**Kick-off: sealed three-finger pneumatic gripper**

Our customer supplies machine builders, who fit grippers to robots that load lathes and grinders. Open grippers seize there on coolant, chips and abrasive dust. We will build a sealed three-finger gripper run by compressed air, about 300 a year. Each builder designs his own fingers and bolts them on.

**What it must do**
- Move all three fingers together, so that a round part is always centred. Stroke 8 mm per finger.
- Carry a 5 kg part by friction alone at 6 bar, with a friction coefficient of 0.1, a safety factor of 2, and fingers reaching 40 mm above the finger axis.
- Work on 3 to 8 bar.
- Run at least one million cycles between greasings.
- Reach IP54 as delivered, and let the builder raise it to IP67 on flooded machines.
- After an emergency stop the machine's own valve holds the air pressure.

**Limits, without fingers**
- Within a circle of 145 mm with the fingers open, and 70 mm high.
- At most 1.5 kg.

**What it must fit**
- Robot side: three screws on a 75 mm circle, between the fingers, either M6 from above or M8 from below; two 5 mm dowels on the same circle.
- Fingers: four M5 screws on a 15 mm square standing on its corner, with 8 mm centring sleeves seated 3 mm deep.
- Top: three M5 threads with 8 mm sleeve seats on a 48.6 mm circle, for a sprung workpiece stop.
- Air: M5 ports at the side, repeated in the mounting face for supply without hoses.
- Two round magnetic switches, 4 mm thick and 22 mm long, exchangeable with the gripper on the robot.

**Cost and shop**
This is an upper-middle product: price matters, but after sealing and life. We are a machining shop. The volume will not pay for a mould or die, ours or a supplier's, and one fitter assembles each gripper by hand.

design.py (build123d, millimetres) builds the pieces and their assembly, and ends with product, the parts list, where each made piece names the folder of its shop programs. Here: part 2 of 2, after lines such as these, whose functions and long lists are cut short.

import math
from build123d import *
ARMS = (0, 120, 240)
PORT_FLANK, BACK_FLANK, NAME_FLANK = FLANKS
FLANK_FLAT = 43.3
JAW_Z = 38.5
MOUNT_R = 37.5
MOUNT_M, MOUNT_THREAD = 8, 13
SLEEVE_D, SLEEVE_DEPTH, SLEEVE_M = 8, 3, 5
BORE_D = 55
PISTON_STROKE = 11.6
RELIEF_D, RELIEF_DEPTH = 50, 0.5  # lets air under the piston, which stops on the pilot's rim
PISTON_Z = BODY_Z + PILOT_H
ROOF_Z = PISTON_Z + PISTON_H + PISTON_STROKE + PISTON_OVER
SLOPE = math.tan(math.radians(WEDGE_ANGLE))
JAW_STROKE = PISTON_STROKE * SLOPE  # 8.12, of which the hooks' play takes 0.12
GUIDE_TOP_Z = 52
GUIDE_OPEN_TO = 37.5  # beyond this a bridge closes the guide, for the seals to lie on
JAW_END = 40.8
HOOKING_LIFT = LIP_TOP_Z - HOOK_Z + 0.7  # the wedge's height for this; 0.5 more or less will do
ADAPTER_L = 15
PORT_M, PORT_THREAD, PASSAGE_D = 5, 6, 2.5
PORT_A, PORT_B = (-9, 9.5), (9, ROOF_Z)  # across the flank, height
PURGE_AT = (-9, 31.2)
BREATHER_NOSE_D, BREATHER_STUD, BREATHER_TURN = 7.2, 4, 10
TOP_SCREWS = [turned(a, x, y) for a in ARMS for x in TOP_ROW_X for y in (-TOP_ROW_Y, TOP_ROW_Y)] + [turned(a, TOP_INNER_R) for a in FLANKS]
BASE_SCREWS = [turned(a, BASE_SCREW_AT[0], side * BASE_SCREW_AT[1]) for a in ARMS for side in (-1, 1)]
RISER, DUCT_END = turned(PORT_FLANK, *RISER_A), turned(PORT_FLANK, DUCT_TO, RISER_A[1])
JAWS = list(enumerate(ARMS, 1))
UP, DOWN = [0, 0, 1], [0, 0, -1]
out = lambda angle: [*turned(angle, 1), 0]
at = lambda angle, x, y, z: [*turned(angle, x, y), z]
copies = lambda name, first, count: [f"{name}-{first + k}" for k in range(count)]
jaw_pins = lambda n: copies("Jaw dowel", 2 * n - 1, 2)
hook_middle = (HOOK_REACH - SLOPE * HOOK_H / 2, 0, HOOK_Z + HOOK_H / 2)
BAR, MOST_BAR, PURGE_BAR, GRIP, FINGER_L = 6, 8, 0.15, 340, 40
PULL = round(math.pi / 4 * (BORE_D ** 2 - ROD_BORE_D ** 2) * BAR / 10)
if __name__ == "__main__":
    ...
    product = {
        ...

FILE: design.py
        "joints": [
            {"name": "piston", "type": "slide", "on": "housing", "moves": "piston", "at": [0, 0, ROOF_Z], "axis": UP, "range": [0, PISTON_STROKE]},
            *[{"name": f"jaw {n}", "type": "slide", "on": "housing", "moves": f"jaw {n}", "at": at(a, GUIDE_OPEN_TO, 0, JAW_Z), "axis": out(a), "range": [0, JAW_STROKE]} for n, a in JAWS],
        ],
        "loops": [{"between": [f"jaw {n}", "piston"], "type": "slot", "at": at(a, *hook_middle), "axis": out(a + 90), "along": at(a, -SLOPE, 0, 1)} for n, a in JAWS],
        "stops": [
            {"joint": "piston", "at": 0, "between": ["Piston-1", "Bottom cover-1"]},
            {"joint": "piston", "at": PISTON_STROKE, "between": ["Piston-1", "Rod bush-1"]},
        ],
        "drives": [{"joint": "piston", "by": ["Body-1", "Piston-1"], "rated": PULL, "peak": round(PULL * MOST_BAR / BAR), "speed": 160}],
        "tools": [{"on": "Adapter-1", "at": [JAW_END + ADAPTER_L, 0, JAW_Z], "payload_kg": 5}],
        "order": [
            {"put": ["Body-1"]},
            {"group": "rod bush", "steps": [{"put": ["Rod bush-1"]}, {"put": ["Rod seal-1"], "from": DOWN, "travel": 10}]},
            {"put": ["@rod bush"], "from": DOWN, "travel": 30},
            {"put": ["Wedge hook-1"], "from": UP, "travel": 55},
            *[{"put": [f"Base jaw-{n}"], "from": out(a), "travel": 45, "aside": {"Wedge hook-1": [0, 0, HOOKING_LIFT]}} for n, a in JAWS],
            {"put": ["Piston O-ring-1"], "from": DOWN, "travel": 15},
            {"group": "piston", "steps": [
                {"put": ["Piston-1"]},
                {"put": ["Magnet ring-1"], "from": UP, "travel": 10},
                {"put": ["Piston seal-1"], "from": UP, "travel": 10},
                {"put": ["Guide ring-1"], "from": DOWN, "travel": 10}]},
            {"put": ["@piston"], "from": DOWN, "travel": 20},
            {"put": ["Piston screw-1"], "from": DOWN, "travel": 30},
            {"put": ["Cover dowel-1", "Port O-ring-1"], "from": DOWN, "travel": 10},
            {"group": "bottom cover", "steps": [
                {"put": ["Bottom cover-1"]},
                {"put": copies("Port plug", 1, 2), "from": DOWN, "travel": 10},
                {"put": ["Bottom O-ring-1"], "from": UP, "travel": 10}]},
            {"put": ["@bottom cover"], "from": DOWN, "travel": 15},
            {"put": copies("Bottom screw", 1, len(BASE_SCREWS)), "from": DOWN, "travel": 20},
            *[step for n, a in JAWS for step in (
                {"group": f"adapter {n}", "steps": [{"put": [f"Adapter-{n}"]}, {"put": [*jaw_pins(n), f"Adapter O-ring-{n}"], "from": out(a + 180), "travel": 10}]},
                {"put": [f"@adapter {n}"], "from": out(a), "travel": 20},
                {"put": [f"Adapter screw-{n}"], "from": out(a), "travel": 30},
                {"group": f"seal cover {n}", "steps": [
                    {"put": [f"Seal cover-{n}"]},
                    {"put": [f"Lip seal-{n}"], "from": out(a), "travel": 10},
                    {"put": [f"Cover O-ring-{n}"], "from": out(a + 180), "travel": 5}]},
                {"put": [f"@seal cover {n}"], "from": out(a), "travel": 20},
                {"put": copies("Cover screw", 4 * n - 3, 4), "from": out(a), "travel": 25})],
            {"put": ["Top gasket-1"], "from": UP, "travel": 10},
            {"put": ["Top plate-1"], "from": UP, "travel": 10},
            {"put": copies("Top screw", 1, len(TOP_SCREWS)), "from": UP, "travel": 15},
            {"put": ["Breather-1", "Breather filter-1"], "from": out(NAME_FLANK), "travel": 15},
            {"put": ["Nameplate-1"], "from": out(NAME_FLANK), "travel": 10},
        ],
        "show": [
            {"move": {"piston": PISTON_STROKE}, "seconds": 1.5},
            {"move": {"piston": 0}, "seconds": 1.5},
            {"move": {"piston": PISTON_STROKE}, "seconds": 0.7},
            {"move": {"piston": PISTON_STROKE / 3}, "seconds": 0.7},
            {"move": {"piston": PISTON_STROKE}, "seconds": 0.7},
            {"move": {"piston": 0}, "seconds": 0.9},
        ],
        "spec": {
            "grams": 1300,
            "ip": 54,
            "work": [{"drive": "piston", "by": "fluid", "out": f"jaw {n}", "travel": 8, "newtons": len(ARMS) * GRIP, "rated": PULL} for n, _ in JAWS],
            "loads": [{"in": "Body-1", "bar": MOST_BAR}, *[{"on": f"Adapter-{n}", "newtons": round(GRIP * MOST_BAR / BAR), "way": out(a), "at": at(a, JAW_END + ADAPTER_L, 0, JAW_Z + FINGER_L)} for n, a in JAWS]],
            "mates": [["Body-1", f"M{PORT_M}"], ["Body-1", f"M{MOUNT_M}"], ["Bottom cover-1", f"PCD {2 * MOUNT_R:g}"], ["Adapter-1", f"M{SLEEVE_M}"]],
            "flows": [
                {"of": "air", "bar": BAR, "in": at(PORT_FLANK, FLANK_FLAT - 1, *PORT_A), "out": [*DUCT_END, PISTON_Z - RELIEF_DEPTH - 1], "bore": 2},
                {"of": "air", "bar": BAR, "in": at(PORT_FLANK, FLANK_FLAT - 1, *PORT_B), "out": at(PORT_FLANK, BORE_D / 3, 0, ROOF_Z - 3), "bore": 2},
                {"of": "air", "bar": PURGE_BAR, "in": at(NAME_FLANK, FLANK_FLAT - BREATHER_STUD - 1, *PURGE_AT), "out": [0, 0, GUIDE_TOP_Z], "bore": 1.5},
            ],
        },
    }
